**Hospital guide and self-service robot**

**Who and why**
- Large hospitals queue patients for registration, payment and directions. They want a friendly, human-like robot on wheels that greets people, leads them to a department, and takes registrations and payments on the spot.

**Use**
- Touch screen with its centre 1.0 to 1.3 m above the floor; shielded PIN entry at 0.75 to 1.0 m; identity card reading; card slot; printed receipt.
- It shows attention to people up to 40 degrees to either side.
- Staff change the paper without tools, with a key.

**Size and mass**
- Fits an 800 mm circle and turns on the spot in it. No taller than 1.75 m. At most 80 kg.

**Movement**
- At least 0.5 m/s on smooth indoor floors, with door sills up to 5 mm.
- Stands within 150 mm from full speed. Never drives over a stair edge. Stops when touched from any side.
- Emergency stop. Staff can push the robot away when it is stopped or switched off.

**Loads**
- A patient may lean down with 150 N on the screen, the keypad or an arm.

**Power**
- Eight hours on a charge at an average of 85 W; recharged within eight hours.

**Must fit**
- 18.5 inch touch display with VESA 100 holes.
- ISO 7810 ID-1 cards; 58 mm receipt paper.
- The existing dock: two sprung contacts on its centre line, 123 and 141 mm above the floor, 29.2 V and 5 A, with an infrared beacon. The robot may park 25 mm off centre.

**Look**
- Clean and closed; no visible cables. Easily wiped.

**Volume and cost**
- 100 a year. A middle-priced professional product: tooling must pay back at this volume, but it may not look home-made.

The designer's answer:

**What the base must do**

The base comes first, because a tall figure on a small circle wants to fall over. I make it round, 612 mm across the bumper, so that its foot sweeps no wider when it turns on the spot. Higher up the hands sweep about 712 mm. My mass budget is 65 kg. Adding up the pieces comes nearer 71 kg, and I estimate the centre of mass at 495 mm high and 20 mm ahead of the centre.

Two drive wheels and one castor would be simplest. But to turn on the spot within the circle the wheels must stand near its centre line, and then the line between them is a tipping edge almost under the centre of mass. Four castors near the rim with the drive wheels on the centre line do better: trailing, the front pair touches 203 mm ahead, which leaves 183 mm from the centre of mass. Six rigid wheels would leave the drive wheels hanging over any dip, so each drive unit slides on two 12 mm rods, 13 mm down and 2 mm up. Four springs of 46 N, plus the units' own weight, put about two fifths of the robot's weight on the drive wheels. The short upward travel lets them prop the body when it is pushed sideways.

**Driving and stopping**

At 80 kg, rolling resistance (3 per cent, 24 N) and 0.5 m/s² of acceleration (40 N) need 64 N, or 2.8 N m a wheel. A 60 W brushless motor of 0.19 N m with a 50:1 gearhead at 90 per cent gives 8.6 N m. At 60 rpm a 175 mm wheel runs at 0.55 m/s. Grip sets the limit, not the motor.

The gearhead should not carry the robot, so the wheel sits on its own 15 mm axle in two 6202 bearings in a milled aluminium carrier. If a sideways push puts all 700 N on one wheel, the outer bearing sees 700 × 52.5/19 = 1.9 kN, about half its static rating.

Spring-applied brakes of 0.12 N m give 6 N m at each wheel, 137 N together, so about 2 m/s². Harder braking would lift the rear castors. With 50 ms of delay the robot stands after 0.55²/4 + 0.55 × 0.05 = 0.10 m. The leading drop sensors see the floor 354 mm ahead, 151 mm before the front castors.

The bumper is a hollow PVC ring on two pressure-wave switches. It has 8.9 mm inside: 2 mm to trip and about 7 mm to stop in. That suits 0.08 m/s, not full speed. Slowing to it takes (0.55² − 0.08²)/4 + 0.55 × 0.05 = 0.10 m, so the controller does it 300 mm short of anything that laser scanner or ultrasonic heads see in the robot's path. Each relay coil of the motor supply runs through its own stop-button contact and its own bumper switch. A stop drops the brakes and leaves the computer on. A release button lifts the brakes from ahead of the main switch.

**Eight hours**

85 W for eight hours is 680 Wh. A 25.6 V, 30 Ah lithium iron phosphate pack holds 768 Wh in 6.3 kg. Lead-acid at about 35 Wh/kg would weigh 22 kg and break the mass limit. The dock's 5 A refills 30 Ah in six hours.

**A skeleton under a smooth skin**

The skirt's back needs a battery door and a drawer opening with only 39 mm of wall between them, so I don't ask the shell to carry anyone. A welded steel frame does: four 16 mm legs up to a waist plate, then two 25 × 25 × 2 tubes to a shoulder beam. 150 N at the screen, 266 mm ahead of the tubes at most, bends each with 20 N m, or 15 MPa, if they share it evenly.

The worst lean is on a top corner of the screen. With brackets 123 mm apart, the near one takes 150 × (231 + 61.5)/123 = 357 N. A 3 mm foot would then average roughly 160 MPa along its bend against a yield of 235, and more beside the rear screw. So the brackets are 4 mm, for 160 × (3/4)² = 90 MPa.

For base ring, skirt and torso at 100 a year, injection tools are too dear, printing means glued sections, and formed halves show a seam. Rotational moulding in PA6 gives one hollow 4 mm shell from a cheap mould. It asks for rounded edges and an even wall, and each shell is moulded closed and then opened on the mill. The larger shallow covers are vacuum formed in ABS. Small sculpted pieces are printed in nylon or resin, and most are painted. Brackets are laser-cut and bent.

**Arms that hold still**

Nothing in the brief needs a hand to grip. A moving arm would have to hold 150 N at the wrist, 150 mm ahead of the shoulder: 22.5 N m, well over twice a wheel drive's rated torque. So the arms are fixed, posed with the hands around the screen's lower corners. An aluminium bar joins each shoulder to the frame, and a 25 × 2 tube runs through each elbow. With the load on the fingertips, the elbow's 150 N × 268 mm = 40 N m gives 52 MPa in the tube.

**Turning to a visitor**

Only the head turns, 45 degrees each way, with stops at 50. I allow 0.025 kg m² for it. Reaching 60 degrees a second in 0.2 s takes 0.13 N m. A 42 mm stepper through a 4:1 belt gives 0.66 N m, limited by 26 N in the belt. The spindle runs in two 30 × 42 bearings, and its 20 mm bore carries the head's cable, which only twists.

**Counter, cables and access**

The screen leans back 10 degrees with its frame's centre at 1,137 mm and the glass's at 1,125 mm. The PIN pad lies under it in a hooded bay, beside a contactless reader for identity cards. Card reader and printer stand behind slots 61 mm wide, enough for 54 mm cards and 58 mm paper. They ride on a drawer that comes 210 mm out of the back behind a locked panel, so a roll is changed in the open.

The main harness climbs inside the frame through bushes. The drawer's leads hang in a loop below it; those of the rear panel loop beside its hinge.

Assembly goes upward: base plate with castors, bumper and sensors; base ring, deck, electronics and battery; skirt frame; drive units from below; skirt and drawer; torso, screen and arms; neck and head. A drive unit drops out below once its feet are unscrewed. The battery leaves through the rear door after its clamp is off.

**Check against the brief**

- Circle and height: met, 712 mm over the hands and 1,557 mm. The wider base asked for below takes the circle to about 790 mm, so its fit must be checked again once it is drawn.
- Mass: met on estimate, 65 to 71 kg; to be weighed. An 8 mm base plate 178 mm wider adds about 4 kg, which leaves 5 kg for the rest of the wider base and any ballast.
- Screen and keypad heights: met, 1,125 mm and about 855 to 885 mm.
- Shielded PIN entry: not shown. The hood is of tinted clear polycarbonate, so it must be made opaque or its tint proved dark enough.
- Attention to either side: met, 45 degrees.
- Speed: met, 0.55 m/s.
- Sills of 5 mm: to be tested. Lifting half the weight 5 mm takes 1.7 J. The robot carries 11 J at full speed but only 0.2 J when creeping, so it may need a run-up. If it sticks without one, its 50 mm castor wheels must grow.
- Stopping: about 105 mm by calculation; to be tested, as is the stair edge.
- Touch stop: to be tested at the foot, where braking from 0.1 m/s uses 2.5 mm of the rim's give and leaves about 44 ms for switch, relay and brake, not the 50 ms I allow; the 0.08 m/s at which it creeps leaves 66 ms. Missed higher up: the hands and the screen's lower corners stand about 65 mm ahead of the bumper beneath them and have no switch. The wider base will bring the rim ahead of them, but a counter's edge would still meet them first, so they need soft switching edges, with as much give as the rim, in the same relay loops. That give suits only 0.08 m/s, so whether the ultrasonic heads, 633 mm up at most, see such an edge in time is to be tested too; if they don't, more heads must go higher up. Their section, their hold on hand and frame, and the way of their hoses have to be worked out.
- Emergency stop: met at the back, missed at the screen, where someone must reach round for it. A second button must go beside the screen, in both loops. The screen's frame has no room for its body, 47 mm deep, so a housing and a way for its leads have to be worked out.
- Pushing by hand: met while the pack has charge, and I reserve a tenth for it; missed with a flat pack, which leaves the brakes on. They must get hand levers, pulled by cable from the back. The levers' room at the motors and the cables' slack over the drive units' 15 mm of travel have to be worked out.
- 150 N lean: the frame's tubes hold, with 31 MPa against 235 even if one takes it all, and so do the arms' aluminium cores, with 52 against about 240. Nor does it tip the robot: on the fingertips, 83 mm beyond the front castors, it turns with 12 N m against 638 N × 183 mm = 117 N m. But the shoulder beam, the feet of the screen brackets, the keypad's brackets, printed resin and bonded joints are to be load-tested.
- Eight hours and recharge: met on paper with a new pack, 9.0 h to empty, 8.1 h with the reserve kept, and six hours' charging with the robot switched off. Once the pack has lost 2 per cent, eight hours eat into the reserve. The brakes' hand levers will make the reserve needless; without it the pack lasts until 11 per cent is lost, and must then be changed.
- Display, cards, paper, dock: met. The charging strips lie 123 and 141 mm up and reach 40 mm to either side, for a parking error of 25 mm.
- Paper without tools: met, with a key.
- Closed look: met from the front and from above. The display's two cables would be seen where they cross the gap of about 20 mm between chest and screen, so a bent aluminium cover, held by the two upper display screws, lies over them.
- Easily wiped: the shells are smooth, but paint, seams and polycarbonate have yet to be tried with the hospital's disinfectants, which the buyer must name.
- Cost: not costed. Whether the moulds pay back at 100 a year has to be worked out before release.

The weakness I can't accept is a level push. On a rigid base, and at the lighter 65 kg, it would take 638 N × 183/1,137 = 103 N at screen height to tip it forward. The sprung wheels let it pitch first, so the true figure is lower. Turned level, a patient's 150 N needs 150 × 1,137/638 = 267 mm from the centre of mass to every tipping edge, so the front castors must stand at least 84 mm further ahead, the rear ones, only 223 mm from it after backing, at least 44 mm further back, and the drive wheels about 100 mm further out, all near the rim of a base about 790 mm across. The springs' pitch has to be worked out and may ask for low ballast too. It is no walking aid, and a line printed on the frame above the screen's glass, not drawn in the model yet, says so.

**Too easily tipped to meet patients yet**

The model that follows doesn't have the wider base, the soft switching edges, the second stop button or the brakes' hand levers. All of them hold up its release, the wider base first.

design.py (build123d, millimetres) builds the pieces and their assembly, and ends with product, the parts list, where each made piece names the folder of its shop programs. Its other words: bodies: what moves as one, the first standing still; joins: how the copies of a body hold; joints: a tree, each at 0 in the pose drawn; stops: copies that meet at the end of a range; couples: gears, screws, belts and cables; rolls: how it runs on the floor; springs: their two ends; cables: drawn only; order: each copy with the way it comes from, and how far; show: about six seconds of the product at work; along: threaded on before the wire is fixed; carries: the load of its use; yearly: how many are made in a year; spec: the ratings, loads, sizes and flows of such a product; drives: what moves each axis. Part 1 of 5:

FILE: design.py
"""Hospital guide and self-service robot. It faces -x, its left side is -y, and the origin is on the floor under the base."""
import functools
import math

from build123d import *


LOW = (Align.CENTER, Align.CENTER, Align.MIN)
HIGH = (Align.CENTER, Align.CENTER, Align.MAX)
CUT, KEEP = Mode.SUBTRACT, Mode.INTERSECT
SIDES = (-1, 1)  # left, right

# ------------------------------------------------------------------ sizes: outer shapes
# Rows of a sculpted body: height, front, back, half width, widest place, fullness in front and behind (2 is an ellipse).
SHELL_WALL = 4
HEM_Z, WAIST_Z, YOKE_Z = 188, 808, 1262
SKIRT_ROWS = [(HEM_Z, -268, 268, 268, 0, 2, 2), (189, -273, 273, 273, 0, 2, 2), (193, -278, 278, 278, 0, 2, 2), (200, -280, 280, 280, 0, 2, 2),
              (270, -274, 277, 276, 0, 2, 2), (345, -261, 269, 268, 0, 2.05, 2), (420, -245, 257, 259, 0, 2.15, 2), (500, -223, 241, 246, 0, 2.3, 2),
              (580, -194, 219, 227, 0, 2.4, 2), (640, -173, 200, 209, 0, 2.45, 2), (700, -166, 181, 189, 0, 2.5, 2), (740, -160, 168, 175, 0, 2.45, 2),
              (780, -147, 157, 161, 0, 2.25, 2), (797, -140, 151, 154, 0, 2.15, 2), (804, -135, 146, 149, 0, 2.1, 2), (807, -130, 141, 144, 0, 2.1, 2),
              (WAIST_Z, -125, 136, 139, 0, 2.1, 2)]
APRON_ROWS = [(HEM_Z, 36, 0), (345, 40, 0), (500, 45, 2), (610, 51, 4), (700, 56, 5), (760, 54, 4), (WAIST_Z, 48, 2)]  # height, angle of its edge, rise
TORSO_ROWS = [(WAIST_Z, -119, 128, 130, 0, 2, 2), (809, -123, 132, 134, 0, 2, 2), (812, -126, 135, 137, 0, 2, 2), (817, -127, 135, 137, 0, 2, 2),
              (826, -126, 127, 130, 0, 2, 2), (848, -125, 115, 122, 0, 2.1, 2), (880, -126, 110, 122, -4, 2.2, 2.1), (950, -131, 107, 132, -12, 2.4, 2.2),
              (1020, -142, 108, 143, -20, 2.5, 2.2), (1100, -159, 117, 153, -24, 2.6, 2.2), (1180, -167, 126, 157, -25, 2.6, 2.3), (1240, -164, 122, 156, -25, 2.55, 2.25),
              (YOKE_Z, -161, 117, 154, -25, 2.5, 2.2), (1272, -158, 114, 151, -25, 2.5, 2.2), (1277, -153, 109, 146, -25, 2.5, 2.2), (1278, -147, 103, 140, -25, 2.5, 2.2)]
YOKE_SLOPE, TORSO_LEANS = 23, (930, 1240)  # the yoke falls toward the screen; between these heights the sections lean over to it
YOKE_WALL, YOKE_RISE, YOKE_FLAT_R, SEAM = 2.6, 34, 64, 0.1  # a formed cover's trimmed edge keeps a seam's width off its seat
YOKE_ROWS = [(-6, -0.8, 0), (0, 0, 0), (8, 2, 0), (15, 6, 0), (21, 13, 2), (30, 13, 36), (YOKE_RISE, 13, 80)]  # height, step in, run toward the flat
HEAD_WALL = 2.5
HEAD_ROWS = [(1303, -130, -92, 20, -112, 2.2, 2), (1307, -140, -62, 42, -104, 2.4, 2), (1318, -150, -18, 63, -94, 2.6, 2), (1340, -157, 27, 80, -82, 2.7, 2.1),
             (1380, -163, 67, 93, -68, 2.7, 2.2), (1425, -166, 93, 98, -60, 2.7, 2.2), (1465, -165, 98, 98, -55, 2.7, 2.2), (1497, -158, 92, 93, -52, 2.7, 2.3),
             (1522, -144, 74, 81, -50, 2.6, 2.3), (1541, -122, 44, 61, -49, 2.4, 2.2), (1552, -94, 6, 37, -48, 2.2, 2.1), (1557, -62, -34, 10, -48, 2, 2)]
NECK_X = -27
FACE_X, FACE_Z, FACE_LEAN = -118, 1430, 6  # plane of the visor's rim
CROWN_Z, CROWN_BAND, CROWN_CORNER = 1523, 7, 20
SIDE_PANEL, SIDE_PANEL_CORNER = [(-55, 1483), (56, 1491), (62, 1430), (-66, 1347)], 13

# Rows of a limb: place along it, then centre and half size in each of the two directions across it. They give the right side.
SHOULDER_X, SHOULDER_Z = -28, 1201
UPPER_ARM_ROWS = [(964, 20, 7, 220, 7), (970, 20, 19, 220, 19), (988, 20, 32, 220, 31), (1020, 15, 37, 220, 35), (1060, 8, 42, 218, 39), (1100, -2, 39, 215, 37),
                  (1135, -11, 36, 211, 33), (1160, -19, 42, 204, 39), (1182, -25, 50, 198, 48), (SHOULDER_Z, SHOULDER_X, 53, 195, 53), (1222, SHOULDER_X, 49, 195, 49),
                  (1240, SHOULDER_X, 36, 195, 36), (1250, SHOULDER_X, 20, 195, 20), (1253, SHOULDER_X, 8, 195, 8)]
CAP_Z, CAP_SLOPES, CAP_STEP = 1173, (19, 28), 1.2  # the edge of the shoulder cap rises backward and outward by these angles
WRIST_X, WRIST_Y, WRIST_Z = -178, 224, 999
FOREARM_ROWS = [(WRIST_X, WRIST_Y, 23, WRIST_Z, 25), (-150, 224, 24, 999, 26), (-100, 224, 28, 999, 30), (-55, 224, 33, 999, 34), (-25, 223, 33, 1000, 33), (-5, 222, 29, 1001, 28), (14, 220, 20, 1002, 19)]
PALM_ROWS = [(-234, 220, 16, 979, 4), (-230, 220, 26, 980, 9), (-218, 221, 30, 985, 14), (-200, 223, 27, 993, 21), (-186, 224, 23, 998, 24), (WRIST_X, WRIST_Y, 22, WRIST_Z, 24)]
FINGERS = [[(-206, 236, 988, 8), (-228, 240, 980, 9), (-249, 237, 974, 8), (-268, 222, 974, 7.5), (-279, 204, 979, 7)],  # along each: x, y, z, radius
           [(-208, 225, 986, 8), (-228, 224, 978, 9), (-246, 218, 973, 8), (-264, 203, 973, 8), (-279, 184, 980, 7)],
           [(-208, 215, 986, 8), (-225, 209, 978, 9), (-241, 200, 973, 8), (-259, 184, 973, 8), (-277, 165, 980, 7)],
           [(-203, 210, 990, 8), (-217, 197, 981, 8.5), (-231, 184, 974, 8), (-246, 169, 973, 7.5), (-262, 154, 976, 7)],
           [(-186, 226, 1004, 11), (-199, 228, 1007, 12), (-211, 229, 1006, 10.5), (-221, 228, 1003, 9), (-229, 227, 1000, 8)]]  # index to little finger, then the thumb
SLOT_Z = 699
SLOT_PANEL_ROWS = [(-122, SLOT_Z, 9, -141, 7), (-119, SLOT_Z, 16, -142, 13), (-110, SLOT_Z, 22, -144, 18), (-95, SLOT_Z, 23, -149, 20), (-55, SLOT_Z, 23, -158, 20), (0, SLOT_Z, 23, -162, 20)]
SCREEN_X, SCREEN_Z, SCREEN_LEAN = -240, 1137, 10

# ------------------------------------------------------------------ sizes: threads
PITCH = {3: 0.5, 4: 0.7, 5: 0.8, 6: 1, 8: 1.25}
CORE = {3: 2.5, 4: 3.3, 5: 4.2, 6: 5, 8: 6.8}
CLEAR = {2.2: 2.6, 3: 3.4, 4: 4.5, 5: 5.5, 6: 6.6, 8: 9}
PILOT, INSERT_HOLE = {2.2: 1.7, 2.9: 2.3}, 5.6  # in plastic: for tapping screws, and for heat-set M4 inserts, 6.3 over the knurl
TIGHT = 0.02  # bearings in aluminium: N7
SLIP = 0.02  # ball bushes bear no squeeze: they are set in a G7 seat with retaining compound

# ------------------------------------------------------------------ sizes: base
PLATE_R, PLATE_Z, PLATE_T = 289, 70, 8
PLATE_TOP = PLATE_Z + PLATE_T
DECK_R, DECK_Z, DECK_T = 250, 191, 4
DECK_TOP, POST_L = DECK_Z + DECK_T, DECK_Z - PLATE_TOP
POST_D, POST_R, POST_THREAD, FRAME_ANGLES = 20, 230, (8, 24), (60, 120, 240, 300)
POST_SEAT, POST_SPIGOT, TOMMY_D = (14, 3.5), (13.9, 3), 5  # the posts' spigots line the deck up with the base plate
CASTOR_R, CASTOR_ANGLES, CASTOR_HOLES, CASTOR_T, CASTOR_D, CASTOR_TRAIL = 255, (210, 150, 330, 30), 48, 3, 50, 18  # as far out as they can swivel under the rim
WHEEL_WINDOW, MOTOR_WINDOW = (94, 137, 251), (46, 13, 142)  # half length, from y, to y: a drive unit drops out through them
ROD_FOOT, ROD_FOOT_HOLES, ROD_FOOT_FLOAT = (52, 114, 32), (104, 9), 7  # from x, to x, width; the feet float on their screws until the rods have found their place
DROP_ANGLES = [end + a for end in (0, 180) for a in (-47, -15, 15, 47)]
DROP_R, DROP_DIP, DROP_HOLE, DROP_AHEAD, DROP_L, DROP_NUT = 264, 25, 19, 18, 40, 6  # they look out under the rim and see the floor 367 from the centre
DROP_BRACKET, DROP_BRACKET_T, DROP_FEET = (23, 26, 31), 2, (14, 7)  # foot, width, flange
FLOOR_GROMMET, FLOOR_GROMMET_D = (120, 122), 16
SWITCH, SWITCH_AT, SWITCH_HOLES = (40, 30, 18), (170, 30), (0, 22)  # pressure-wave switches, each on a hose to the hollow rim
NIPPLE, NIPPLE_X, NIPPLE_HOLE, HOSE_D, HOSE_GRIP, HOSE_Z = (4, 2.5, 24), 271, 4.1, 6, 10, PLATE_Z - SWITCH[2] / 2
BAND_T, BAND_Z, BAND_TOP, BAND_GAP, BAND_PORT, BAND_SCREW_ANGLES = 3, 52, 80, 2, 7, [side * a for side in SIDES for a in (22, 61, 100, 139, 177)]
BAND_THREAD, SUNK_HEAD, SUNK_BY = 8, 6.72, 0.1  # ISO 10642 M3
SCANNER_X, SCANNER_Z, SCANNER_HOLES, SCANNER_WELL, STAND_HOLES, STAND_T = -195, 102, (0, 18), (68, 74), (18, 45), 2
STAND_Z = PLATE_Z - STAND_T
BATTERY, BATTERY_X, VOLTS = (160, 200, 165), 152, 25.6
CLAMP_W, CLAMP_HALF, CLAMP_FOOT, CLAMP_HOLES = 40, 109, 137, (0, 126)
SHELF_Z, SHELF_L, SHELF_HALF, SHELF_FOOT, SHELF_T, SHELF_HOLES = 328, 120, 135, 160, 2, (40, 150)
BATTERY_STOP, BATTERY_STOP_X, BATTERY_STOP_HOLES = (20, 80, 25), BATTERY_X + BATTERY[0] / 2 + 1, [(12, -28), (12, 28)]
PAD, PAD_Y, PAD_SQUEEZE = (30, 70, 10), 60, 3
PAD_Z, CLAMP_Z = PLATE_TOP + BATTERY[2] - PAD_SQUEEZE / 2, PLATE_TOP + BATTERY[2] + PAD[2] - PAD_SQUEEZE
POWER_BOARD, POWER_Y, CONTROL_BOARD, CONTROL_Y, BOARD_RIM, BOARD_LIFT, BOARD_T, BOARD_CORNER = (110, 150), -53, (110, 100), 78, 5, 10, 1.6, 3
COMPUTER, COMPUTER_X, COMPUTER_HOLES = (150, 180, 50), -145, (55, 97)
DRIVER, DRIVER_Y, DRIVER_HOLES = (88, 60, 30), 101, (51, 0)
CONVERTER, CONVERTER_Y, CONVERTER_HOLES = (74, 74, 32), 200, (44, 0)
GROMMETS, GROMMET_D, GROMMET_LIP = [(35, -48), (35, 48)], 30, 2

# Drive unit. Its frame lies on the gearhead's face: x level, y up, z out along the axle.
WHEEL_D, WHEEL_W, BUMP, DROOP = 175, 40, 2, 13  # the wheels drop into dips, but prop the body at once when it is pushed sideways
GEARHEAD_Y, GEARHEAD, GEARHEAD_L, GEARHEAD_PCD, GEARHEAD_PILOT, SHAFT_D, SHAFT_L = 140, 80, 42, 94, 29, 10, 20
CARRIER_L, CARRIER_HALF, BOSS_HALF, WING_Y, CARRIER_TOP = 56, 82, 42, 1.5, 61.5
ROD_D, ROD_X, ROD_Y, ROD_L, ROD_THREAD, BUSH_D, BUSH_L = 12, 64, GEARHEAD_Y + CARRIER_L / 2, 130, (6, 15), 21, 57
ROD_SEAT, ROD_SOCKET = 12.1, 3  # each rod stands in a socket of its foot and slips into a jig-drilled hole of the deck
GEARHEAD_THREAD, BUFFER_THREAD, AXLE_THREAD, MOTOR_KEYWAY = 16, 22, 16, (3, 6.4, 16)  # depths; the keyway's width, reach from the axis and end
WHEEL_BEARING, BEARING_Z, SPACER_L, SPACER_PLAY, CLIP_GROOVE = (15, 35, 11), 22, 8, 0.2, (37, 1.6)  # 6202; DIN 472 ring
CLIP_Z = BEARING_Z + 2 * WHEEL_BEARING[2] + SPACER_L
WHEEL_Z = CLIP_Z + SPACER_L
AXLE_HEAD, AXLE_START, AXLE_END, AXLE_CAP = 20, 2, WHEEL_Z + WHEEL_W - 1, (24, 3)
KEY, KEY_Z = (5, 25, 3), WHEEL_Z + 17  # width, length, depth in the shaft: DIN 6885
SEAT_T, DROOP_T, BUFFER_H = 2.5, 6, 40
SPRING_D, SPRING_WIRE, SPRING_COILS, SPRING_FREE = 20, 1.8, 6, 55  # 46 N each: the drive wheels bear two fifths of the weight, the castors the rest
SPRING_Z = WHEEL_D / 2 + CARRIER_TOP + SEAT_T
SPRING_L = DECK_Z - SPRING_Z

# ------------------------------------------------------------------ sizes: base covers
RIM_R, RIM_Z, RIM_TOP = 306, 46, 92
RIM_BORE, RIM_WALL = PLATE_R + BAND_T + SEAM, 2.5  # a soft air-filled ring
RING_R, RING_TOP, RING_EDGE, RING_MOUTH, RING_FLANGE = 292, 203, 10, 284, 266  # the mouth leaves the moulded hem 4 a side
RING_SCREW_R, RING_SCREW_ANGLES, REAR_SONAR_ANGLE = 274, (38, 90, 142, 218, 270, 322), 20
SCAN_SLOTS, SCAN_SLOT_H, SCAN_HALF, SCAN_CUTTER, SCAN_PATH_R = (122, 144), 11, 89, 50, 304
WINDOW_R, WINDOW_Z, WINDOW_H, WINDOW_HALF, WINDOW_T = RING_R - SHELL_WALL - 0.1, 112, 53, 97, 1
CONTACT_X, CONTACT_Z, CONTACT_BLOCK, CONTACT_FACE, CONTACT_HOLES = 296, 150, (140, 84), 3, (63, 30)  # all of it lies inside the rim
STRIP, STRIP_ROWS, STRIP_HOLES, MAIN_SWITCH_AT, RECEIVER_AT, SOCKET_AT = (80, 10, 3), (-27, -9), 30, (-33, 20), (0, 20), (33, 20)
TAG_SLEEVE, TAG_PLAY = (4, 3.2, CONTACT_FACE), 0.3  # a charging lead's ring tag is clamped to its strip through this sleeve, clear of the nylon
CUP_D, CUP_BORE, CUP_DEPTH = 34, 29, 10  # main switch and socket are sunk in these

# ------------------------------------------------------------------ sizes: skirt and its frame
WAIST_HOLE_R, HEM_HOLE_R, SHELL_SCREW_R, SHELL_SCREW_ANGLES = 88, 256, 100, (85, 155, 205, 275)
SONARS, SONAR_D = [(-73, 633), (73, 633), (-73, 611), (73, 611), (0, 345), (0, 323)], 16  # y, z
SLOT_Y, SLOT_MOUTH, SLOT_CHUTE, SLOT_WINDOW, SLOT_CORNER, SLOT_SCREW_Y = 57, (62, 15), (70, 21), (74, 27), 6, 103
SLOT_PASSAGE, SLOT_FUNNEL, CHUTE_GAP = (61, 4), (66, 10), 4  # takes an ISO 7810 ID-1 card, 54 wide, and a 58 mm receipt
DOOR_X, DOOR_Z, DOOR_LEAN, DOOR_Y, DOOR, DOOR_OPENING, DOOR_WALL, DOOR_HOLES = 243, 490, 14, -42, (300, 396, 40), (256, 352, 25), 3, (139, 150)
DOOR_SWELL = 0.1  # the formed door stays so much thicker toward its edge
PANEL_Y, PANEL_Z, PANEL, PANEL_OPENING, PANEL_FACE, WELL, WELL_AT = 229, -35, (226, 132, 14), (202, 112, 12), 3, (144, 60, 8), (14, 16)
STOP_X, FAN_X, FAN, FAN_HOLES, GUARD_T = 40, -42, (50, 15), 20, 1  # the brake release button lies between them
HINGE_X, HINGE_LIFT, HINGE_PIN, KNUCKLE_D, HINGE_PLAY, PANEL_SWING = 120, 7, (6, 60), 12, 0.4, 120  # open, the panel leans on its stop past centre
LEAF_L, LEAF_HOLES, LEAF_RIDGE, HINGE_DEPTH, STRAP = 32, (23, 18), 17, 24, (8, 20, 46, 30)  # the panel's strap: its root, crest and end from the pin, and its half width
LOCK_X, LOCK_BOSS, LOCK_GRIP, LOCK_D, LOCK_FLATS, LOCK_L, LOCK_CAM, LOCK_TURN = -79, (28, 8.4), 10, 19, 16, 16, (35, 16, 2), 90
PANEL_TIE, PANEL_TIE_DEPTH, PANEL_LANE, PANEL_LOOP = (72, 14), 68, (96, 140), (84, 35, 734, 695)  # the panel's leads; their loop's start, front, top and bottom
PLATE5_T, LEG_D, LEG_FOOT_R, LEG_TOP_R, LUG = 5, 16, 205, 112, (60, 34)
LEG_Z, WAIST_PLATE_Z, WAIST_PLATE_R = DECK_TOP + PLATE5_T, WAIST_Z - SHELL_WALL - PLATE5_T, 120
LEG_LEAN = math.degrees(math.atan2(LEG_FOOT_R - LEG_TOP_R, WAIST_PLATE_Z - LEG_Z))
HOOP_D, HOOP_HEIGHTS, HOOP_GAP = 8, (340, 560), 108  # degrees left open behind the door, for the battery and a hand
READER_SHELF_Z, READER_SHELF_T, READER_SHELF, READER_SHELF_X, READER_NOTCH = 658, 3, (270, 262, 50), 15, (-80, 44, 15)
READER_FRONT, READER_HOLES, RISER_Y, RISER_D = -139, (-72, 40, 28), 120, 44  # holes: middle, half pitch along and across
SLIDE, SLIDE_T, SLIDE_INNER, SLIDE_BALL, SLIDE_TRAVEL, SLIDE_END = (300, 35, 10), 1.2, 26.6, 4, 210, 169
FIXED_RAIL_HOLES, MOVING_RAIL_HOLES = (37, 261), (35, 150)  # from the slide's end
DRAWER_Z, DRAWER_T, DRAWER_LEAD, DRAWER_LEAD_D, DRAWER_PULL = READER_SHELF_Z + READER_SHELF_T + SLIDE[2], 3, (-60, 0), 20, (146, 70, 24)
DRAWER_OUTLINE, DRAWER_PAD, DRAWER_PAD_SQUEEZE = [(READER_FRONT, 95), (20, 95), (165, 72)], (18, 10), 2  # one half
SHELL_DOWELS, FOOT_DOWELS, DOWEL = [(-SHELL_SCREW_R, 0), (SHELL_SCREW_R, 0)], [(-72, 0), (72, 0)], (5, 16)  # they line up skirt, torso shell and foot plate

# ------------------------------------------------------------------ sizes: torso
FOOT_R, FOOT_HOLES, TUBE, TUBE_WALL, TUBE_Y = 85, (55, 35), 25, 2, 55
TUBE_Z, BEAM_Z, BEAM_T = WAIST_Z - SHELL_WALL + PLATE5_T, 1117, 5
BEAM_TOP = BEAM_Z + BEAM_T
BEAM_OUTLINE = [(-130, 72), (-122, 92), (-88, 125), (12, 125), (72, 66)]  # one half
EAR_Y, EAR_W, SPIGOT_D, ARM_HOLE_D, BALL_FLAT_Y = 135, 60, 48, 54, 159
STUB, STUB_Y, STUB_HOLES, STUB_HOLE_D, STUB_SEAT, STUB_SEAT_Y = (30, 15), (82, 190), [(0, 94), (0, 114)], 8.4, (50, 8), (80, 141)  # each arm's bar and the plate it is screwed down on
STUB_SEAT_Z = SHOULDER_Z - STUB[1] / 2 - STUB_SEAT[1]
SPEAKER_AT, SPEAKER_TURN, SPEAKER_HOLES, SPEAKER_FEET = (-103, 120, 1162), 57, 21, (28, -24)
GRILLE_RINGS, GRILLE_TWIST, GRILLE_HOLE = [(4, 7), (8, 14), (11.5, 14), (15, 14), (18, 14)], 10, 2  # radius, holes; each ring is turned on, so that they form spiral arms
CHEST_WINDOW, BELLY_WINDOW, WINDOW_CORNER = (1138, 136, 82), (900, 146, 104), 7  # height of its middle, width, height
HATCH_X, HATCH_Z, HATCH, HATCH_OPENING, HATCH_HOLES = 125, 1165, (182, 124, 16), (150, 104, 12), (83, 40)
BAY_HALF, BAY_WELL, BAY_BACK, BAY_WALL, BAY_CORNER, BAY_Z, BAY_TOP = 125, 113, -142, 4, 24, 816, 985
BAY_SEAT, BAY_GAP = BAY_BACK + 6, 1.5  # the back wall's inner face; the room left to the torso
BAY_SIDE = [(-228, 853), (-232, 810), (-80, 810), (-80, BAY_TOP), (-177, BAY_TOP), (-184, 927), (-200, 882)]
BAY_PLAN = [(-229, BAY_HALF), (-157, BAY_HALF), (-119, 105), (-96, 50)]  # one half
BAY_ROOM = [(-224, 810), (-90, 810), (-90, 981), (BAY_SEAT, 981), (BAY_SEAT, 882), (-224, 847)]
KEYS_X, KEYS_Z, KEYS_LEAN, KEYS_DEEP = -222, 853, 22, 14
PIN_PAD, ID_READER, KEYS_Y, KEYS_L = (37, 84), (-49, 58), 44, 74  # middle and width; middle and length up the slope
HOOD_T, HOOD_CORNER, HOOD_TURN, HOOD_FLAT, HOOD_WING, HOOD_FROM, HOOD_WING_FROM, HOOD_TO = 3, 22, 22, 4, 34, 9, 30, 85
RIVET_NUT_HOLE, RIVET_NUT_HEAD, RIVET_NUT_THREAD = 7, (10, 1), (6.5, 12)  # M5
BAY_BRACKET_Z, BAY_BRACKET_H, BAY_BRACKET_Y, BAY_BRACKET_T, BRACKET_T, BAY_HOLES, TUBE_HOLES = 916, 60, 34, 4, 3, (18, 19), 20

# ------------------------------------------------------------------ sizes: screen. Its frame lies on the front: x right, y up, z out.
BEZEL, BEZEL_CORNER, GLASS, GLASS_Y, MODULE = (463, 301, 25), 6, (456, 271, 3), -12, (432, 250, 21)
REBATE, BACK_WALL, BACK_DOME, BACK_SLOPE, BACK_WINDOW = (452, 290, 8), 2.6, (424, 262, 60, 27), 32, (136, 134, 8)
CARRIER_PLATE, SCREEN_SCREWS, VESA = (450, 240, 2), [(x, y) for x in (-221, 221) for y in (-115, -10, 95)], 100  # VESA 100, M4
TOP_ROW_Y, CAMERA_X, CAMERA_D, MIC_PITCH, MIC_D = 137, 119, 14, 22, 4
CAMERA_POCKET, MIC_POCKET, POCKET_FLOOR, BEZEL_PILOT, SMALL_CORNER, BEZEL_EDGE = 44, 66, 6, 11, 3.5, 1
MODULE_OPENING, GLASS_SEAT, BACK_OUTLINE = (MODULE[0] + 1, MODULE[1] + 1, 5.5), (GLASS[0] + 2.2, GLASS[1] + 2.2, SMALL_CORNER), (REBATE[0] - 1, REBATE[1] - 1, REBATE[2])
CHEEK_Y, CHEEK_H, CHEEK_T, CHEEK_FOOT, CHEEK_HOLES = 63.5, 124, 4, (-126, -70, 30), [(x, y) for x in (-116, -80) for y in (-43, 43)]
CABLE_COVER, CABLE_COVER_T, CABLE_COVER_GAP = (110, 127, 31, 82), 1.5, 0.5  # width between the brackets and over them, foot, reach behind the screen's front

# ------------------------------------------------------------------ sizes: arms
ARM_WALL, ELBOW_AT, WRIST_D, WRIST_L, WRIST_SCREW = 3, (223, 1000), 28, 22, (-167, 980)
ELBOW_CORE, ELBOW_CORE_X, ELBOW_SLEEVE, ARM_RIB, BALL_WALL, BOND = (25, 21, 110), -72, 34, 4, 8, 0.2  # metal cores are set in epoxy, so thick, at elbow and shoulder

# ------------------------------------------------------------------ sizes: neck and head
PILLAR_L, PILLARS = 60, [(x, y) for x in (-45, 55) for y in (-56, 56)]
NECK_PLATE_Z, NECK_PLATE, NECK_PLATE_T = BEAM_TOP + PILLAR_L, (162, 132, 12), 3
HOUSING_Z, HOUSING_D, HOUSING_L, HOUSING_PCD, HOUSING_SPIGOT, HOUSING_BORE = NECK_PLATE_Z + NECK_PLATE_T, 66, 55, 56, (46, 2.5), 39
NECK_BEARING, SPINDLE_BORE, SPINDLE_HEAD, SPINDLE_PCD, SPINDLE_Z, SPINDLE_TOP, SPINDLE_FLAT = (30, 42, 7), 20, 44, 33, 1155, 1336, 12  # 6806
PULLEY_Z, PULLEY_L, DISC_T, FINGER_R, FINGER_W, STOP_R, PAN, PAN_STOP = 1160, 16, 3, 47, 16, 43, 45, 50
DISC_Z, STOP_HEAD_D, HOUSING_THREAD, SPINDLE_THREAD = PULLEY_Z + PULLEY_L, 10, 10, 13  # the stops are the heads of two M6 cap screws
CLIP_PLAY = 0.4  # takes up the stack's tolerances: the pulley is pushed up to the disc and held by its set screw
SPINDLE_FLAT_L = DISC_Z + DISC_T + 1 - SPINDLE_Z
NECK_SPACER_L = HOUSING_Z - HOUSING_SPIGOT[1] - DISC_Z - DISC_T
BELT_PITCH, BELT_TEETH, SMALL_TEETH, LARGE_TEETH, BELT_CENTRES, STEPPER_HOLES = 2, 120, 20, 80, 67.27, 15.5  # GT2 belt; NEMA 17
COLLAR_D, COLLAR_H, COLLAR_TUBE, SLEEVE_D, SLEEVE_Z, SLEEVE_WEB = 124, 9, 84, 76, 1272, 3
COLLAR_PAD, COLLAR_PAD_ROOM, COLLAR_GAP = (110, 96, 10), 6.5, 3  # foam under the brim, squeezed by a third, takes up the torso's height tolerance
LIP_X, LIP_W, LIP_DOWN, LIP_UP, LIP_SCREWS = 136, 90, 18, 12, (30, -10)  # the yoke's lip enters the torso at the back and is screwed there
SEAT_Z = SPINDLE_TOP + SLEEVE_WEB + 4  # the head's floor
FACE_WINDOW, FACE_DISPLAY, FACE_DISPLAY_Y, FACE_HOLES = (108, 178, 42), (116, 186, 7), 1, (38, (-58, 62))
CROWN_PEGS, PEG, CROWN_SCREW_AT, CROWN_LUG = (72, 55), (5, 8), (16, 1512), (58, 12, 1503, 1534)  # the lugs' front, width, foot and top
PEG_PLAY = 0.8  # takes up the unequal shrinkage of crown and shell
HEAD_BRACKET_T, HEAD_BRACKET_HALF, HEAD_BRACKET_TOP, WING, WING_AT = 1.5, 53, 74, (100, 56), 6
LIGHT_BOARD, LIGHT_HOLES, LIGHT_AT, LIGHT_LIFT = (72, 40), 30, -79, 6

# ------------------------------------------------------------------ sizes: bought units and the places of their plugs
MOTOR, BRAKE, SCANNER, CARD_READER, PRINTER, SONAR_L, FLANGE_T, SOCKET_H = (76, 48), (56, 34), (50, 70), (134, 76, 50), (149, 76, 44), 24, 2, 6
POWER_PORTS = {"battery": (47, -24), "charger": (46, 42), "switch": (10, -12), "left": (-46, -52), "right": (-46, -36), "converter": (-7, -10), "printer": (-21, -10), "controller": (-34, 68),
               "signals": (-8, 68), "button": (18, 68), "release": (36, 68), "left bumper": (22, 58), "right bumper": (36, 58), "left brake": (-47, 16), "right brake": (-47, 32)}
CONTROL_PORTS = {"supply": (-34, -43), "signals": (-8, -44), "left": (-49, -26), "right": (-49, 10), "neck": (49, -26), "home": (49, -6), "dock": (49, 10), "host": (-20, -8),
                 **{f"{kind} {k + 1}": (12.5 * (k - 3.5), y) for kind, y in (("sonar", 37), ("drop", 26)) for k in range(8)}}
COMPUTER_PORTS = {name: (24 * k - 60, z) for z, row in ((14, ("printer", "scanner", "card", "fan", "controller", "supply")), (32, ("left speaker", "PIN pad", "head", "display", "identity", "right speaker")))
                  for k, name in enumerate(row)}
DRIVER_PORTS, MOTOR_PORTS, BATTERY_PORT, LIGHT_PORT = {"motor": -30, "signal": 0, "supply": 30}, {"motor": (0, -8), "brake": (0, 8)}, (-58, -77), (20, -12)
CONVERTER_PORTS = {"in": (22, -25), "out": (-22, -25), "display": (0, -25)}
DISPLAY_PORTS, PLAYER, PLAYER_PORTS = {"video": (-7, GLASS_Y), "supply": (7, GLASS_Y), "microphones": (112, 30), "camera": (140, 30)}, (56, 86, 8), {"host": (0, -20), -1: (-16, 20), 1: (16, 20)}


# ------------------------------------------------------------------ frames, patterns and common features
def sin(angle):
    return math.sin(math.radians(angle))


def cos(angle):
    return math.cos(math.radians(angle))


def tan(angle):
    return math.tan(math.radians(angle))


def facing(origin, lean, way=-1):
    """A panel that looks forward (way -1) or back (1) and leans by so many degrees: x to the right as one faces it, y up, z out."""
    return Plane(origin, x_dir=(0, way, 0), z_dir=(way * cos(lean), 0, sin(lean)))


YOKE = Plane((NECK_X, 0, YOKE_Z + NECK_X * tan(YOKE_SLOPE)), x_dir=(cos(YOKE_SLOPE), 0, sin(YOKE_SLOPE)), z_dir=(-sin(YOKE_SLOPE), 0, cos(YOKE_SLOPE)))
YOKE_FLAT_X = YOKE_RISE * tan(YOKE_SLOPE)
YOKE_FLAT = Plane(YOKE.location * Pos(YOKE_FLAT_X, 0, YOKE_RISE))
FACE = facing((FACE_X, 0, FACE_Z), FACE_LEAN)
SCREEN = facing((SCREEN_X, 0, SCREEN_Z), SCREEN_LEAN)
KEYS = facing((KEYS_X, 0, KEYS_Z), 90 - KEYS_LEAN)
REAR = facing((DOOR_X, 0, DOOR_Z), DOOR_LEAN, 1)
DOORWAY, REAR_PANEL = Plane(REAR.location * Pos(0, DOOR_Y)), Plane(REAR.location * Pos(0, PANEL_Y, PANEL_Z))
CONTROLS = Plane(REAR_PANEL.location * Pos(*WELL_AT))
DRAWER_STOP = facing((DRAWER_OUTLINE[-1][0] + DRAWER_PAD[1] - DRAWER_PAD_SQUEEZE, 0, DRAWER_Z + DRAWER_T / 2), 0, 1)
BACK_HATCH = facing((HATCH_X, 0, HATCH_Z), 0, 1)
DROP_BRACKETS = [Plane(Rot(0, 0, a) * Pos(DROP_R, 0, PLATE_Z)) for a in DROP_ANGLES]  # x points outward
DROP_AIM = facing((-DROP_HOLE * sin(DROP_DIP), 0, -DROP_BRACKET_T / 2 - DROP_HOLE * cos(DROP_DIP)), -DROP_DIP, 1)  # in a bracket's flange: z along the beam
BAND_SEATS = [Plane(Rot(0, 0, a) * facing((PLATE_R + BAND_T, 0, PLATE_Z + PLATE_T / 2), 0, 1).location) for a in BAND_SCREW_ANGLES]
REAR_SONARS = [Plane(Rot(0, 0, side * REAR_SONAR_ANGLE) * facing((RING_R, 0, CONTACT_Z), 0, 1).location) for side in SIDES]
NIPPLES = [facing((NIPPLE_X, side * SWITCH_AT[1], HOSE_Z), 0, 1) for side in SIDES]
CONVERTERS = [Plane((0, side * CONVERTER_Y, DECK_TOP), x_dir=(side, 0, 0)) for side in SIDES]  # 24 V, 12 V
ELBOW = facing((ELBOW_CORE_X, *ELBOW_AT), 0, 1)
CONTACTS = facing((CONTACT_X, 0, CONTACT_Z), 0, 1)
DRIVES = [Plane((0, side * GEARHEAD_Y, WHEEL_D / 2), x_dir=(-side, 0, 0), z_dir=(0, side, 0)) for side in SIDES]
SPEAKERS = [Plane((SPEAKER_AT[0], side * SPEAKER_AT[1], SPEAKER_AT[2]), x_dir=(-side * sin(SPEAKER_TURN), -cos(SPEAKER_TURN), 0),
                  z_dir=(-cos(SPEAKER_TURN), side * sin(SPEAKER_TURN), 0)) for side in SIDES]
EARS = [Plane((SHOULDER_X, side * EAR_Y, SHOULDER_Z), x_dir=(side, 0, 0), z_dir=(0, -side, 0)) for side in SIDES]  # z points into the body
WINGS = [Plane(FACE.from_local_coords((side * HEAD_BRACKET_HALF, WING_AT, LIGHT_AT)), x_dir=FACE.z_dir * -side, z_dir=FACE.x_dir * side) for side in SIDES]
FLIP = Rot(180, 0, 0)


def corners(x, y, centre=(0, 0)):
    """The corners of a rectangle of these half sizes; two points if one of them is 0."""
    return sorted({(centre[0] + i * x, centre[1] + j * y) for i in SIDES for j in SIDES})


def polar(radius, angles=(45, 135, 225, 315)):
    return [(radius * cos(a), radius * sin(a)) for a in angles]


def mirrored(half):
    """A closed outline from its half on the +y side."""
    return half + [(x, -y) for x, y in half[::-1]]


def leg_radius(z):
    return LEG_FOOT_R - (z - LEG_Z) * tan(LEG_LEAN)


def hoop_radius(z):
    return leg_radius(z) + (LEG_D + HOOP_D) / 2 / cos(LEG_LEAN)


def seats_on(body, points, outward):
    """A body's tangent planes where lines through these points leave it."""
    hits = [max(body.find_intersection_points(Axis(p, outward)), key=lambda hit: hit[0].dot(Vector(outward))) for p in points]
    return [Plane(spot, z_dir=normal) for spot, normal in hits]


def cover_seats(body, frame, half):
    return seats_on(body, [frame.from_local_coords(p) for p in corners(*half)], frame.z_dir)


@functools.cache
def skirt_spots():
    """Seats on the skirt of the ultrasonic heads, and of the screws of slot panel, door and hinge."""
    body, hinge = skirt_body(), panel_frames()[0]
    return (seats_on(body, [(0, y, z) for y, z in SONARS], (-1, 0, 0)), seats_on(body, [(0, side * SLOT_SCREW_Y, SLOT_Z) for side in SIDES], (-1, 0, 0)),
            cover_seats(body, DOORWAY, DOOR_HOLES), cover_seats(body, Plane(hinge.location * Pos(LEAF_HOLES[0], 0)), (0, LEAF_HOLES[1])))


@functools.cache
def panel_frames():
    """The rear panel's hinge, with y along its pin, and its lock, with x along the cam; z points out of the skirt."""
    spots = [(HINGE_X, k * HINGE_PIN[1] / 2) for k in (-1, 0, 1)] + [(LOCK_X, 0)]
    low, middle, high, lock = seats_on(skirt_body(), [REAR_PANEL.from_local_coords(p) for p in spots], REAR.z_dir)
    return (Plane(middle.offset(HINGE_LIFT).origin, (high.origin - low.origin).cross(middle.z_dir), middle.z_dir),
            Plane(lock.offset(LOCK_BOSS[1]).origin, lock.z_dir.cross(REAR.y_dir), lock.z_dir))


@functools.cache
def lip_spots():
    return seats_on(torso_body(), [YOKE.from_local_coords((0, side * LIP_SCREWS[0], LIP_SCREWS[1])) for side in SIDES], YOKE.x_dir)


@functools.cache
def hatch_spots():
    return cover_seats(torso_body(), BACK_HATCH, HATCH_HOLES)


@functools.cache
def crown_spots():
    return seats_on(head_body(), [(0, side * CROWN_SCREW_AT[0], CROWN_SCREW_AT[1]) for side in SIDES], (1, 0, 0))


def holes(points, d, depth=None, on=Plane.XY):
    """Plain holes, or tapped ones at their major diameter; through, or so deep to both sides of the plane."""
    with Locations(on):
        with Locations(*points):
            Hole(d / 2, depth)


def tapped(points, d, depth, on=Plane.XY):
    """Blind tapped holes, drilled three pitches deeper than their thread."""
    holes(points, d, depth, on)
    holes(points, CORE[d], depth + 3 * PITCH[d], on)


def rounded(points, radius):
    with BuildSketch() as outline:
        Polygon(*points, align=None)
        fillet(outline.vertices(), radius)
    return outline.sketch


def bent(points, thickness):
    """The section of a sheet whose middle runs through the points, bent at an inner radius of one thickness."""
    with BuildSketch() as strip:
        with BuildLine():
            FilletPolyline(*points, radius=1.5 * thickness)
        trace(line_width=thickness)
    return strip.sketch


def hat(half, height, foot, t):
    """A top-hat section that stands on y = 0: the middle of its legs at half, its feet out to foot."""
    return bent([(-foot, t / 2), (-half, t / 2), (-half, height - t / 2), (half, height - t / 2), (half, t / 2), (foot, t / 2)], t)


def tube(outer, inner, length, lead=0):
    with BuildPart() as ring:
        Cylinder(outer / 2, length, align=LOW)
        Hole(inner / 2)
        if lead:
            chamfer(ring.edges().filter_by(GeomType.CIRCLE), lead)
    return ring.part


def other_side(piece):
    with BuildPart() as twin:
        add(piece.mirror(Plane.XZ))
    return twin.part


def drum(radius, bottom, top, edge, wall=0):
    """A closed round moulding with rounded edges; with a wall, the room inside it."""
    with BuildPart() as body:
        with Locations((0, 0, bottom + wall)):
            Cylinder(radius - wall, top - bottom - 2 * wall, align=LOW)
        fillet(body.edges().filter_by(GeomType.CIRCLE), edge - wall)
    return body.part


RODS = corners(ROD_X, ROD_Y)
ROD_FOOT_SCREWS = [p for spot in corners(ROD_FOOT_HOLES[0], ROD_Y) for p in corners(0, ROD_FOOT_HOLES[1], spot)]
POSTS = polar(POST_R, FRAME_ANGLES)
CASTORS = polar(CASTOR_R, CASTOR_ANGLES)
CASTOR_PLATES = [Plane(Rot(0, 0, a) * Pos(CASTOR_R, 0, PLATE_Z)) for a in CASTOR_ANGLES]
CASTOR_SCREWS = [tuple(frame.from_local_coords(p))[:2] for frame in CASTOR_PLATES for p in corners(CASTOR_HOLES / 2, CASTOR_HOLES / 2)]
DROP_FOOT_HOLES = corners(0, DROP_FEET[1], (DROP_FEET[0], 0))
DROP_SCREWS = [tuple(frame.from_local_coords(p))[:2] for frame in DROP_BRACKETS for p in DROP_FOOT_HOLES]
SWITCHES = corners(0, SWITCH_AT[1], (SWITCH_AT[0], 0))
SWITCH_SCREWS = [p for spot in SWITCHES for p in corners(*SWITCH_HOLES, spot)]
RING_SCREWS = polar(RING_SCREW_R, RING_SCREW_ANGLES)
BATTERY_STOP_SCREWS = [(BATTERY_STOP_X + x, y) for x, y in BATTERY_STOP_HOLES]
STAND_SCREWS = corners(*STAND_HOLES, (SCANNER_X, 0))
SHELF_SCREWS, CLAMP_SCREWS = corners(*SHELF_HOLES), corners(*CLAMP_HOLES, (BATTERY_X, 0))
POWER_HOLES = corners(*(side / 2 - BOARD_RIM for side in POWER_BOARD)) + corners(POWER_BOARD[0] / 2 - BOARD_RIM, 0)
CONTROL_HOLES = corners(*(side / 2 - BOARD_RIM for side in CONTROL_BOARD))
BOARD_POSTS = [(x, middle + y) for middle, spots in ((POWER_Y, POWER_HOLES), (CONTROL_Y, CONTROL_HOLES)) for x, y in spots]
UNIT_SCREWS = corners(*COMPUTER_HOLES, (COMPUTER_X, 0)) + [p for half, y in ((CONVERTER_HOLES, CONVERTER_Y), (DRIVER_HOLES, DRIVER_Y)) for side in SIDES for p in corners(*half, (0, side * y))]
SLIDE_SCREWS, DRAWER_SCREWS = ([(SLIDE_END - x, side * SLOT_Y) for side in SIDES for x in row] for row in (FIXED_RAIL_HOLES, MOVING_RAIL_HOLES))
SHELL_SCREWS = polar(SHELL_SCREW_R, SHELL_SCREW_ANGLES)
READER_SCREWS = [p for side in SIDES for p in corners(*READER_HOLES[1:], (READER_HOLES[0], side * SLOT_Y))]
SPEAKER_SCREWS = [tuple(frame.from_local_coords((side * SPEAKER_FEET[0], 0, SPEAKER_FEET[1])))[:2] for frame in SPEAKERS for side in SIDES]
GRILLE = [p for k, (r, n) in enumerate(GRILLE_RINGS) for p in polar(r, [360 * i / n + GRILLE_TWIST * k for i in range(n)])]
BAY_SCREWS = corners(*BAY_HOLES)
KEYS_SCREWS = [p for x, width in (PIN_PAD, ID_READER) for p in corners(width / 2 - 9, 0, (x, KEYS_Y))]
VESA_SCREWS = corners(VESA / 2, VESA / 2, (0, GLASS_Y))
STRIP_SCREWS = [(side * STRIP_HOLES, y) for y in STRIP_ROWS for side in SIDES]
STRIP_TAGS = [(side * STRIP_HOLES, y) for side, y in zip(SIDES, STRIP_ROWS)]
FACE_SCREWS = [(side * FACE_HOLES[0], y) for side in SIDES for y in FACE_HOLES[1]]
STOP_SCREWS = polar(STOP_R, [180 + side * (PAN_STOP + math.degrees(math.asin((FINGER_W + STOP_HEAD_D) / 2 / STOP_R))) for side in SIDES])


# ------------------------------------------------------------------ sculpted bodies
def eased(rows, count, crowd=0):
    """So many rows on curves that pass through the given ones and never overshoot them; crowd draws them toward the ends."""
    steps = [math.hypot(b[0] - a[0], max(abs(v - u) for u, v in zip(a[1:], b[1:]))) for a, b in zip(rows, rows[1:])]
    rates = [[(v - u) / h for u, v in zip(a, b)] for a, b, h in zip(rows, rows[1:], steps)]
    slopes = [rates[0], *([2 * p * q / (p + q) if p * q > 0 else 0 for p, q in zip(a, b)] for a, b in zip(rates, rates[1:])), rates[-1]]
    out = []
    for i in range(count):
        share = i / (count - 1)
        s, k = sum(steps) * (share - crowd * math.sin(2 * math.pi * share) / (2 * math.pi)), 0
        while k < len(steps) - 1 and s > steps[k]:
            s, k = s - steps[k], k + 1
        t, h = s / steps[k], steps[k]
        out.append([(1 + 2 * t) * (1 - t) ** 2 * a + t * (1 - t) ** 2 * h * p + t * t * (3 - 2 * t) * b + t * t * (t - 1) * h * q
                    for a, b, p, q in zip(rows[k], rows[k + 1], slopes[k], slopes[k + 1])])
    return out


def oval(row, angle, rise=0):
    """A point of a body's section, so many degrees round from its back."""
    z, front, back, half, widest, n_front, n_back = row
    c, s = cos(angle), sin(angle)
    depth, n = (back - widest, n_back) if c > 0 else (widest - front, n_front)
    r = (abs(c) ** n + abs(s) ** n) ** (-1 / n)
    return Vector(widest + (depth + rise) * r * c, (half + rise) * r * s, z)


def section(row, points=32):
    return [oval(row, 360 * k / points) for k in range(points)]


def limb_rings(rows, count, crowd=0, fullness=2):
    return [[p + Vector(0, v, 0) for p in section((z, u - a, u + a, b, u, fullness, fullness), 16)] for z, u, a, v, b in eased(rows, count, crowd)]


def inset(rings, wall):
    """The same sections, one wall thickness further in; the first and the last stay flat."""
    out = []
    for i, ring in enumerate(rings):
        below, above = rings[max(i - 1, 0)], rings[min(i + 1, len(rings) - 1)]
        along = [(ring[(k + 1) % len(ring)] - p).normalized() + (p - ring[k - 1]).normalized() for k, p in enumerate(ring)]
        moves = [way.cross(above[k] - below[k]).normalized() * -wall for k, way in enumerate(along)]
        if i in (0, len(rings) - 1):
            up = along[0].cross(along[len(ring) // 4]).normalized()
            mean = sum(move.dot(up) for move in moves) / len(moves)
            moves = [move + up * (mean - move.dot(up)) for move in moves]
        out.append([p + move for p, move in zip(ring, moves)])
    return out


def skin(rings, wall=0):
    """A smooth solid through the sections; with a wall, the room inside it."""
    middle, knots = rings[len(rings) // 2], [0]
    for a, b in zip(middle, middle[1:] + middle[:1]):
        knots.append(knots[-1] + (b - a).length)
    return Solid.make_loft([Wire([Edge.make_spline(ring, periodic=True, parameters=knots)]) for ring in (inset(rings, wall) if wall else rings)])


def skirt_rings():
    """A bell, flatter in front, where the apron stands out from it by a soft step."""
    rings, apron = [], eased(APRON_ROWS, 400)
    for row in eased(SKIRT_ROWS, 36, 0.86):
        _, edge, rise = min(apron, key=lambda r: abs(r[0] - row[0]))
        half = [((edge - 7) * k / 6, rise) for k in range(7)] + [(edge - 3, 0.92 * rise), (edge, rise / 2), (edge + 3, 0.08 * rise)]
        half += [(edge + 7 + (173 - edge) * k / 15, 0) for k in range(16)]
        ring = [oval(row, 180 - a, r) for a, r in half[:0:-1]] + [oval(row, 180 + a, r) for a, r in half[:-1]]
        rings.append(ring[7:] + ring[:7])  # starts beside the door
    return rings


def torso_ring(row):
    share = min(max((row[0] - TORSO_LEANS[0]) / (TORSO_LEANS[1] - TORSO_LEANS[0]), 0), 1)
    return [p + Vector(0, 0, p.X * tan(YOKE_SLOPE) * share * share * (3 - 2 * share)) for p in section(row)]


def yoke_rings():
    """From the torso's upper edge, over a rounded border, to the flat that the collar lies on."""
    edge = [YOKE.to_local_coords(p) for p in torso_ring(next(row for row in TORSO_ROWS if row[0] == YOKE_Z))]
    rows = [(z, step, run / YOKE_ROWS[-1][2]) for z, step, run in eased(YOKE_ROWS, 18, 0.7)]
    return [[p.normalized() * ((p.length - step) * (1 - share) + YOKE_FLAT_R * share) + Vector(YOKE_FLAT_X * share, 0, z) for p in edge] for z, step, share in rows]


def finger_rings(joints):
    """Round sections along a finger, closed by a ball at its tip."""
    rows = eased(joints, 7)
    centres = [Vector(row[:3]) for row in rows]
    ways = [(centres[min(k + 1, 6)] - centres[max(k - 1, 0)]).normalized() for k in range(7)]
    spots = list(zip(centres, ways, (row[3] for row in rows)))
    spots += [(centres[-1] + ways[-1] * rows[-1][3] * sin(a), ways[-1], rows[-1][3] * cos(a)) for a in (30, 55, 76)]
    frames = [(Plane(c, Vector(0, 0, 1).cross(way), way), r) for c, way, r in spots]
    return [[frame.from_local_coords((r * sin(45 * k), -r * cos(45 * k), 0)) for k in range(8)] for frame, r in frames]


@functools.cache
def skirt_body(wall=0):
    return skin(skirt_rings(), wall)


@functools.cache
def torso_body(wall=0):
    rings = [torso_ring(row) for row in eased(TORSO_ROWS, 36, 0.86)]
    return skin([ring[4:] + ring[:4] for ring in rings], wall)  # starts beside the hatch


@functools.cache
def yoke_body(wall=0):
    return skin(yoke_rings(), wall)


@functools.cache
def head_body(wall=0):
    return skin([section(row) for row in eased(HEAD_ROWS, 28)], wall)


@functools.cache
def upper_arm_body(wall=0):
    return skin(limb_rings(UPPER_ARM_ROWS, 30), wall)


# ------------------------------------------------------------------ base
PLATE_EDGE_SEATS = [Plane(Pos(0, 0, -PLATE_Z) * seat.offset(-BAND_T).location) for seat in BAND_SEATS]


def make_base_plate(stock=0):
    with BuildPart() as plate:
        with BuildSketch():
            Circle(PLATE_R + stock)
            for half, near, far in (WHEEL_WINDOW, MOTOR_WINDOW):
                with Locations(*corners(0, (near + far) / 2)):
                    RectangleRounded(2 * half, far - near, 4, mode=CUT)
            with Locations((SCANNER_X, 0)):  # the scanner comes up through this
                RectangleRounded(*SCANNER_WELL, 4, mode=CUT)
        extrude(amount=PLATE_T)
        holes(CASTOR_SCREWS + ROD_FOOT_SCREWS, 6)
        holes(RING_SCREWS + STAND_SCREWS + SWITCH_SCREWS + DROP_SCREWS + BATTERY_STOP_SCREWS, 4)
        holes(POSTS, CLEAR[8])
        holes(POSTS, *POST_SEAT, Plane.XY.offset(PLATE_T))
        holes(corners(*FLOOR_GROMMET), FLOOR_GROMMET_D)
        for seat in PLATE_EDGE_SEATS:
            tapped([(0, 0)], 3, BAND_THREAD, seat)
    return plate.part

def make_rod_foot():
    near, far, width = ROD_FOOT
    with BuildPart() as foot:
        with BuildSketch():
            with Locations(((near + far) / 2, 0)):
                RectangleRounded(far - near, width, 6)
        extrude(amount=PLATE_T)
        holes([(ROD_X, 0)], CLEAR[6])
        holes([(ROD_X, 0)], ROD_SEAT, ROD_SOCKET, Plane.XY.offset(PLATE_T))
        holes(corners(0, ROD_FOOT_HOLES[1], (ROD_FOOT_HOLES[0], 0)), ROD_FOOT_FLOAT)
    return foot.part


def make_drop_sensor_bracket():
    (foot, width, flange), middle = DROP_BRACKET, -DROP_BRACKET_T / 2
    with BuildPart() as bracket:
        extrude(Plane.XZ * bent([(foot, middle), (0, middle), (-flange * sin(DROP_DIP), middle - flange * cos(DROP_DIP))], DROP_BRACKET_T), amount=width / 2, both=True)
        holes(DROP_FOOT_HOLES, CLEAR[4])
        holes([(0, 0)], 12.3, DROP_BRACKET_T, DROP_AIM)
    return bracket.part


def make_battery_stop():
    foot, width, high = BATTERY_STOP
    with BuildPart() as stop:
        extrude(Plane.XZ * bent([(STAND_T / 2, high), (STAND_T / 2, STAND_T / 2), (foot, STAND_T / 2)], STAND_T), amount=width / 2, both=True)
        holes(BATTERY_STOP_HOLES, CLEAR[4])
    return stop.part


def make_deck():
    with BuildPart() as deck:
        with BuildSketch():
            Circle(DECK_R)
            with Locations((BATTERY_X - BATTERY[0] / 2 - 2, 0)):  # the battery stands through this notch
                RectangleRounded(DECK_R, BATTERY[1] + 4, 4, align=(Align.MIN, Align.CENTER), mode=CUT)
        extrude(amount=DECK_T)
        holes(RODS, ROD_SEAT)
        holes(POSTS, POST_SEAT[0])
        holes(GROMMETS, GROMMET_D)
        holes(UNIT_SCREWS + SHELF_SCREWS + CLAMP_SCREWS, 4)
    return deck.part


def make_deck_post():
    d, length = POST_SPIGOT
    with BuildPart() as post:
        with Locations((0, 0, POST_L / 2)):
            Cylinder(d / 2, POST_L + 2 * length)
            chamfer(post.edges().filter_by(GeomType.CIRCLE), 0.5)
            Cylinder(POST_D / 2, POST_L)
        for z in (-length, POST_L + length):
            tapped([(0, 0)], *POST_THREAD, Plane.XY.offset(z))
        holes([(0, POST_L / 2)], TOMMY_D, None, Plane.YZ)  # a pin holds it while its screws are tightened
    return post.part


def make_guide_rod():
    with BuildPart() as rod:
        Cylinder(ROD_D / 2, ROD_L, align=LOW)
        chamfer(rod.edges().filter_by(GeomType.CIRCLE), 0.5)
        tapped([(0, 0)], *ROD_THREAD)
    return rod.part


def make_wheel_spring():
    return tube(SPRING_D, SPRING_D - 2 * SPRING_WIRE, SPRING_L)


def make_droop_pad():
    return tube(24, ROD_D + 0.4, DROOP_T)


def make_wheel_carrier():
    bore, outside, _ = WHEEL_BEARING
    top = Plane((0, CARRIER_TOP, CARRIER_L / 2), x_dir=(1, 0, 0), z_dir=(0, 1, 0))
    with BuildPart() as carrier:
        with BuildSketch() as outline:
            with Locations((0, CARRIER_TOP)):
                Rectangle(2 * CARRIER_HALF, CARRIER_TOP - WING_Y, align=(Align.CENTER, Align.MAX))
            Rectangle(2 * BOSS_HALF, 2 * BOSS_HALF)
            fillet(outline.vertices().filter_by(lambda v: abs(v.X) < CARRIER_HALF and v.Y > 0), 10.5)
            fillet(outline.vertices().filter_by(lambda v: abs(v.X) == CARRIER_HALF or v.Y == -BOSS_HALF), 4)
        extrude(amount=CARRIER_L)
        Hole(GEARHEAD_PILOT / 2)
        holes([(0, 0)], outside - TIGHT, CARRIER_L - BEARING_Z, Plane.XY.offset(CARRIER_L))
        chamfer(carrier.edges().filter_by(GeomType.CIRCLE).filter_by(lambda e: e.radius > bore - 1 and e.arc_center.Z in (0, CARRIER_L)), 0.5)
        with Locations((0, 0, CLIP_Z)):
            Cylinder(CLIP_GROOVE[0] / 2, CLIP_GROOVE[1], align=LOW, mode=CUT)
        tapped(polar(GEARHEAD_PCD / 2), 6, GEARHEAD_THREAD)
        holes(corners(ROD_X, 0), BUSH_D + SLIP, BUSH_L, top)
        holes(corners(ROD_X, 0), ROD_D + 2, None, top)
        tapped([(0, 0)], 8, BUFFER_THREAD, top)
    return carrier.part


def make_axle():
    with BuildPart() as axle:
        with Locations((0, 0, AXLE_START)):
            Cylinder(AXLE_HEAD / 2, BEARING_Z - AXLE_START, align=LOW)
            Cylinder(WHEEL_BEARING[0] / 2, AXLE_END - AXLE_START, align=LOW)
        chamfer(axle.faces().sort_by(Axis.Z)[0].edges() + axle.faces().sort_by(Axis.Z)[-1].edges(), 0.5)
        Hole(SHAFT_D / 2, SHAFT_L + 1)
        Box(MOTOR_KEYWAY[1], MOTOR_KEYWAY[0], MOTOR_KEYWAY[2], align=(Align.MIN, Align.CENTER, Align.MIN), mode=CUT)
        tapped([(0, 0)], 6, AXLE_THREAD, Plane.XY.offset(AXLE_END))
        with BuildSketch(Plane((WHEEL_BEARING[0] / 2 - KEY[2], 0, KEY_Z), x_dir=(0, 0, 1), z_dir=(1, 0, 0))):
            SlotOverall(KEY[1], KEY[0])
        extrude(amount=KEY[0], mode=CUT)
    return axle.part


def make_axle_spacer():
    return tube(AXLE_HEAD, WHEEL_BEARING[0] + SPACER_PLAY, SPACER_L)


def make_axle_cap():
    return tube(AXLE_CAP[0], CLEAR[6], AXLE_CAP[1])


def make_scanner_stand():
    with BuildPart() as stand:
        extrude(Plane.YZ * hat(32, SCANNER_Z - STAND_Z, 53, STAND_T), amount=27, both=True)
        holes(corners(*STAND_HOLES), CLEAR[4])
        holes(corners(*SCANNER_HOLES), CLEAR[3])
    return stand.part


def make_electronics_shelf():
    with BuildPart() as shelf:
        extrude(Plane.YZ * hat(SHELF_HALF, SHELF_Z + SHELF_T - DECK_TOP, SHELF_FOOT, SHELF_T), amount=SHELF_L / 2, both=True)
        holes(corners(*SHELF_HOLES), CLEAR[4])
        holes(BOARD_POSTS, 4.2)
    return shelf.part


def make_battery_clamp():
    with BuildPart() as clamp:
        extrude(Plane.YZ * hat(CLAMP_HALF, CLAMP_Z + SHELF_T - DECK_TOP, CLAMP_FOOT, SHELF_T), amount=CLAMP_W / 2, both=True)
        holes(corners(*CLAMP_HOLES), CLEAR[4])
    return clamp.part


def make_battery_pad():
    with BuildPart() as pad:
        with BuildSketch():
            RectangleRounded(*PAD[:2], 8)
        extrude(amount=PAD[2])
    return pad.part


def circuit_board(size, screws):
    with BuildPart() as board:
        with BuildSketch():
            RectangleRounded(*size, BOARD_CORNER)
        extrude(amount=BOARD_T)
        holes(screws, 3.2)
    return board.part


def make_power_board():
    return circuit_board(POWER_BOARD, POWER_HOLES)


def make_controller_board():
    return circuit_board(CONTROL_BOARD, CONTROL_HOLES)


def make_light_board():
    return circuit_board(LIGHT_BOARD, corners(LIGHT_HOLES, 0))


# ------------------------------------------------------------------ base covers
def make_rim_band():
    with BuildPart() as band:
        with BuildSketch(Plane.XZ.rotated((0, 0, 180 + BAND_GAP / 2))):
            with Locations((PLATE_R, BAND_Z)):
                Rectangle(BAND_T, BAND_TOP - BAND_Z, align=Align.MIN)
        revolve(axis=Axis.Z, revolution_arc=360 - BAND_GAP)
        with Locations(*BAND_SEATS):
            CounterSinkHole(CLEAR[3] / 2, SUNK_HEAD / 2 + SUNK_BY, 2 * BAND_T, 90)
        with Locations(*NIPPLES):
            Hole(BAND_PORT / 2, NIPPLE[2])
    return band.part


def rim_body(wall=0):
    with BuildPart() as body:
        with BuildSketch(Plane.XZ):
            with Locations(((RIM_BORE + RIM_R) / 2, (RIM_Z + RIM_TOP) / 2)):
                SlotOverall(RIM_TOP - RIM_Z - 2 * wall, RIM_R - RIM_BORE - 2 * wall, rotation=90)
        revolve(axis=Axis.Z)
    return body.part
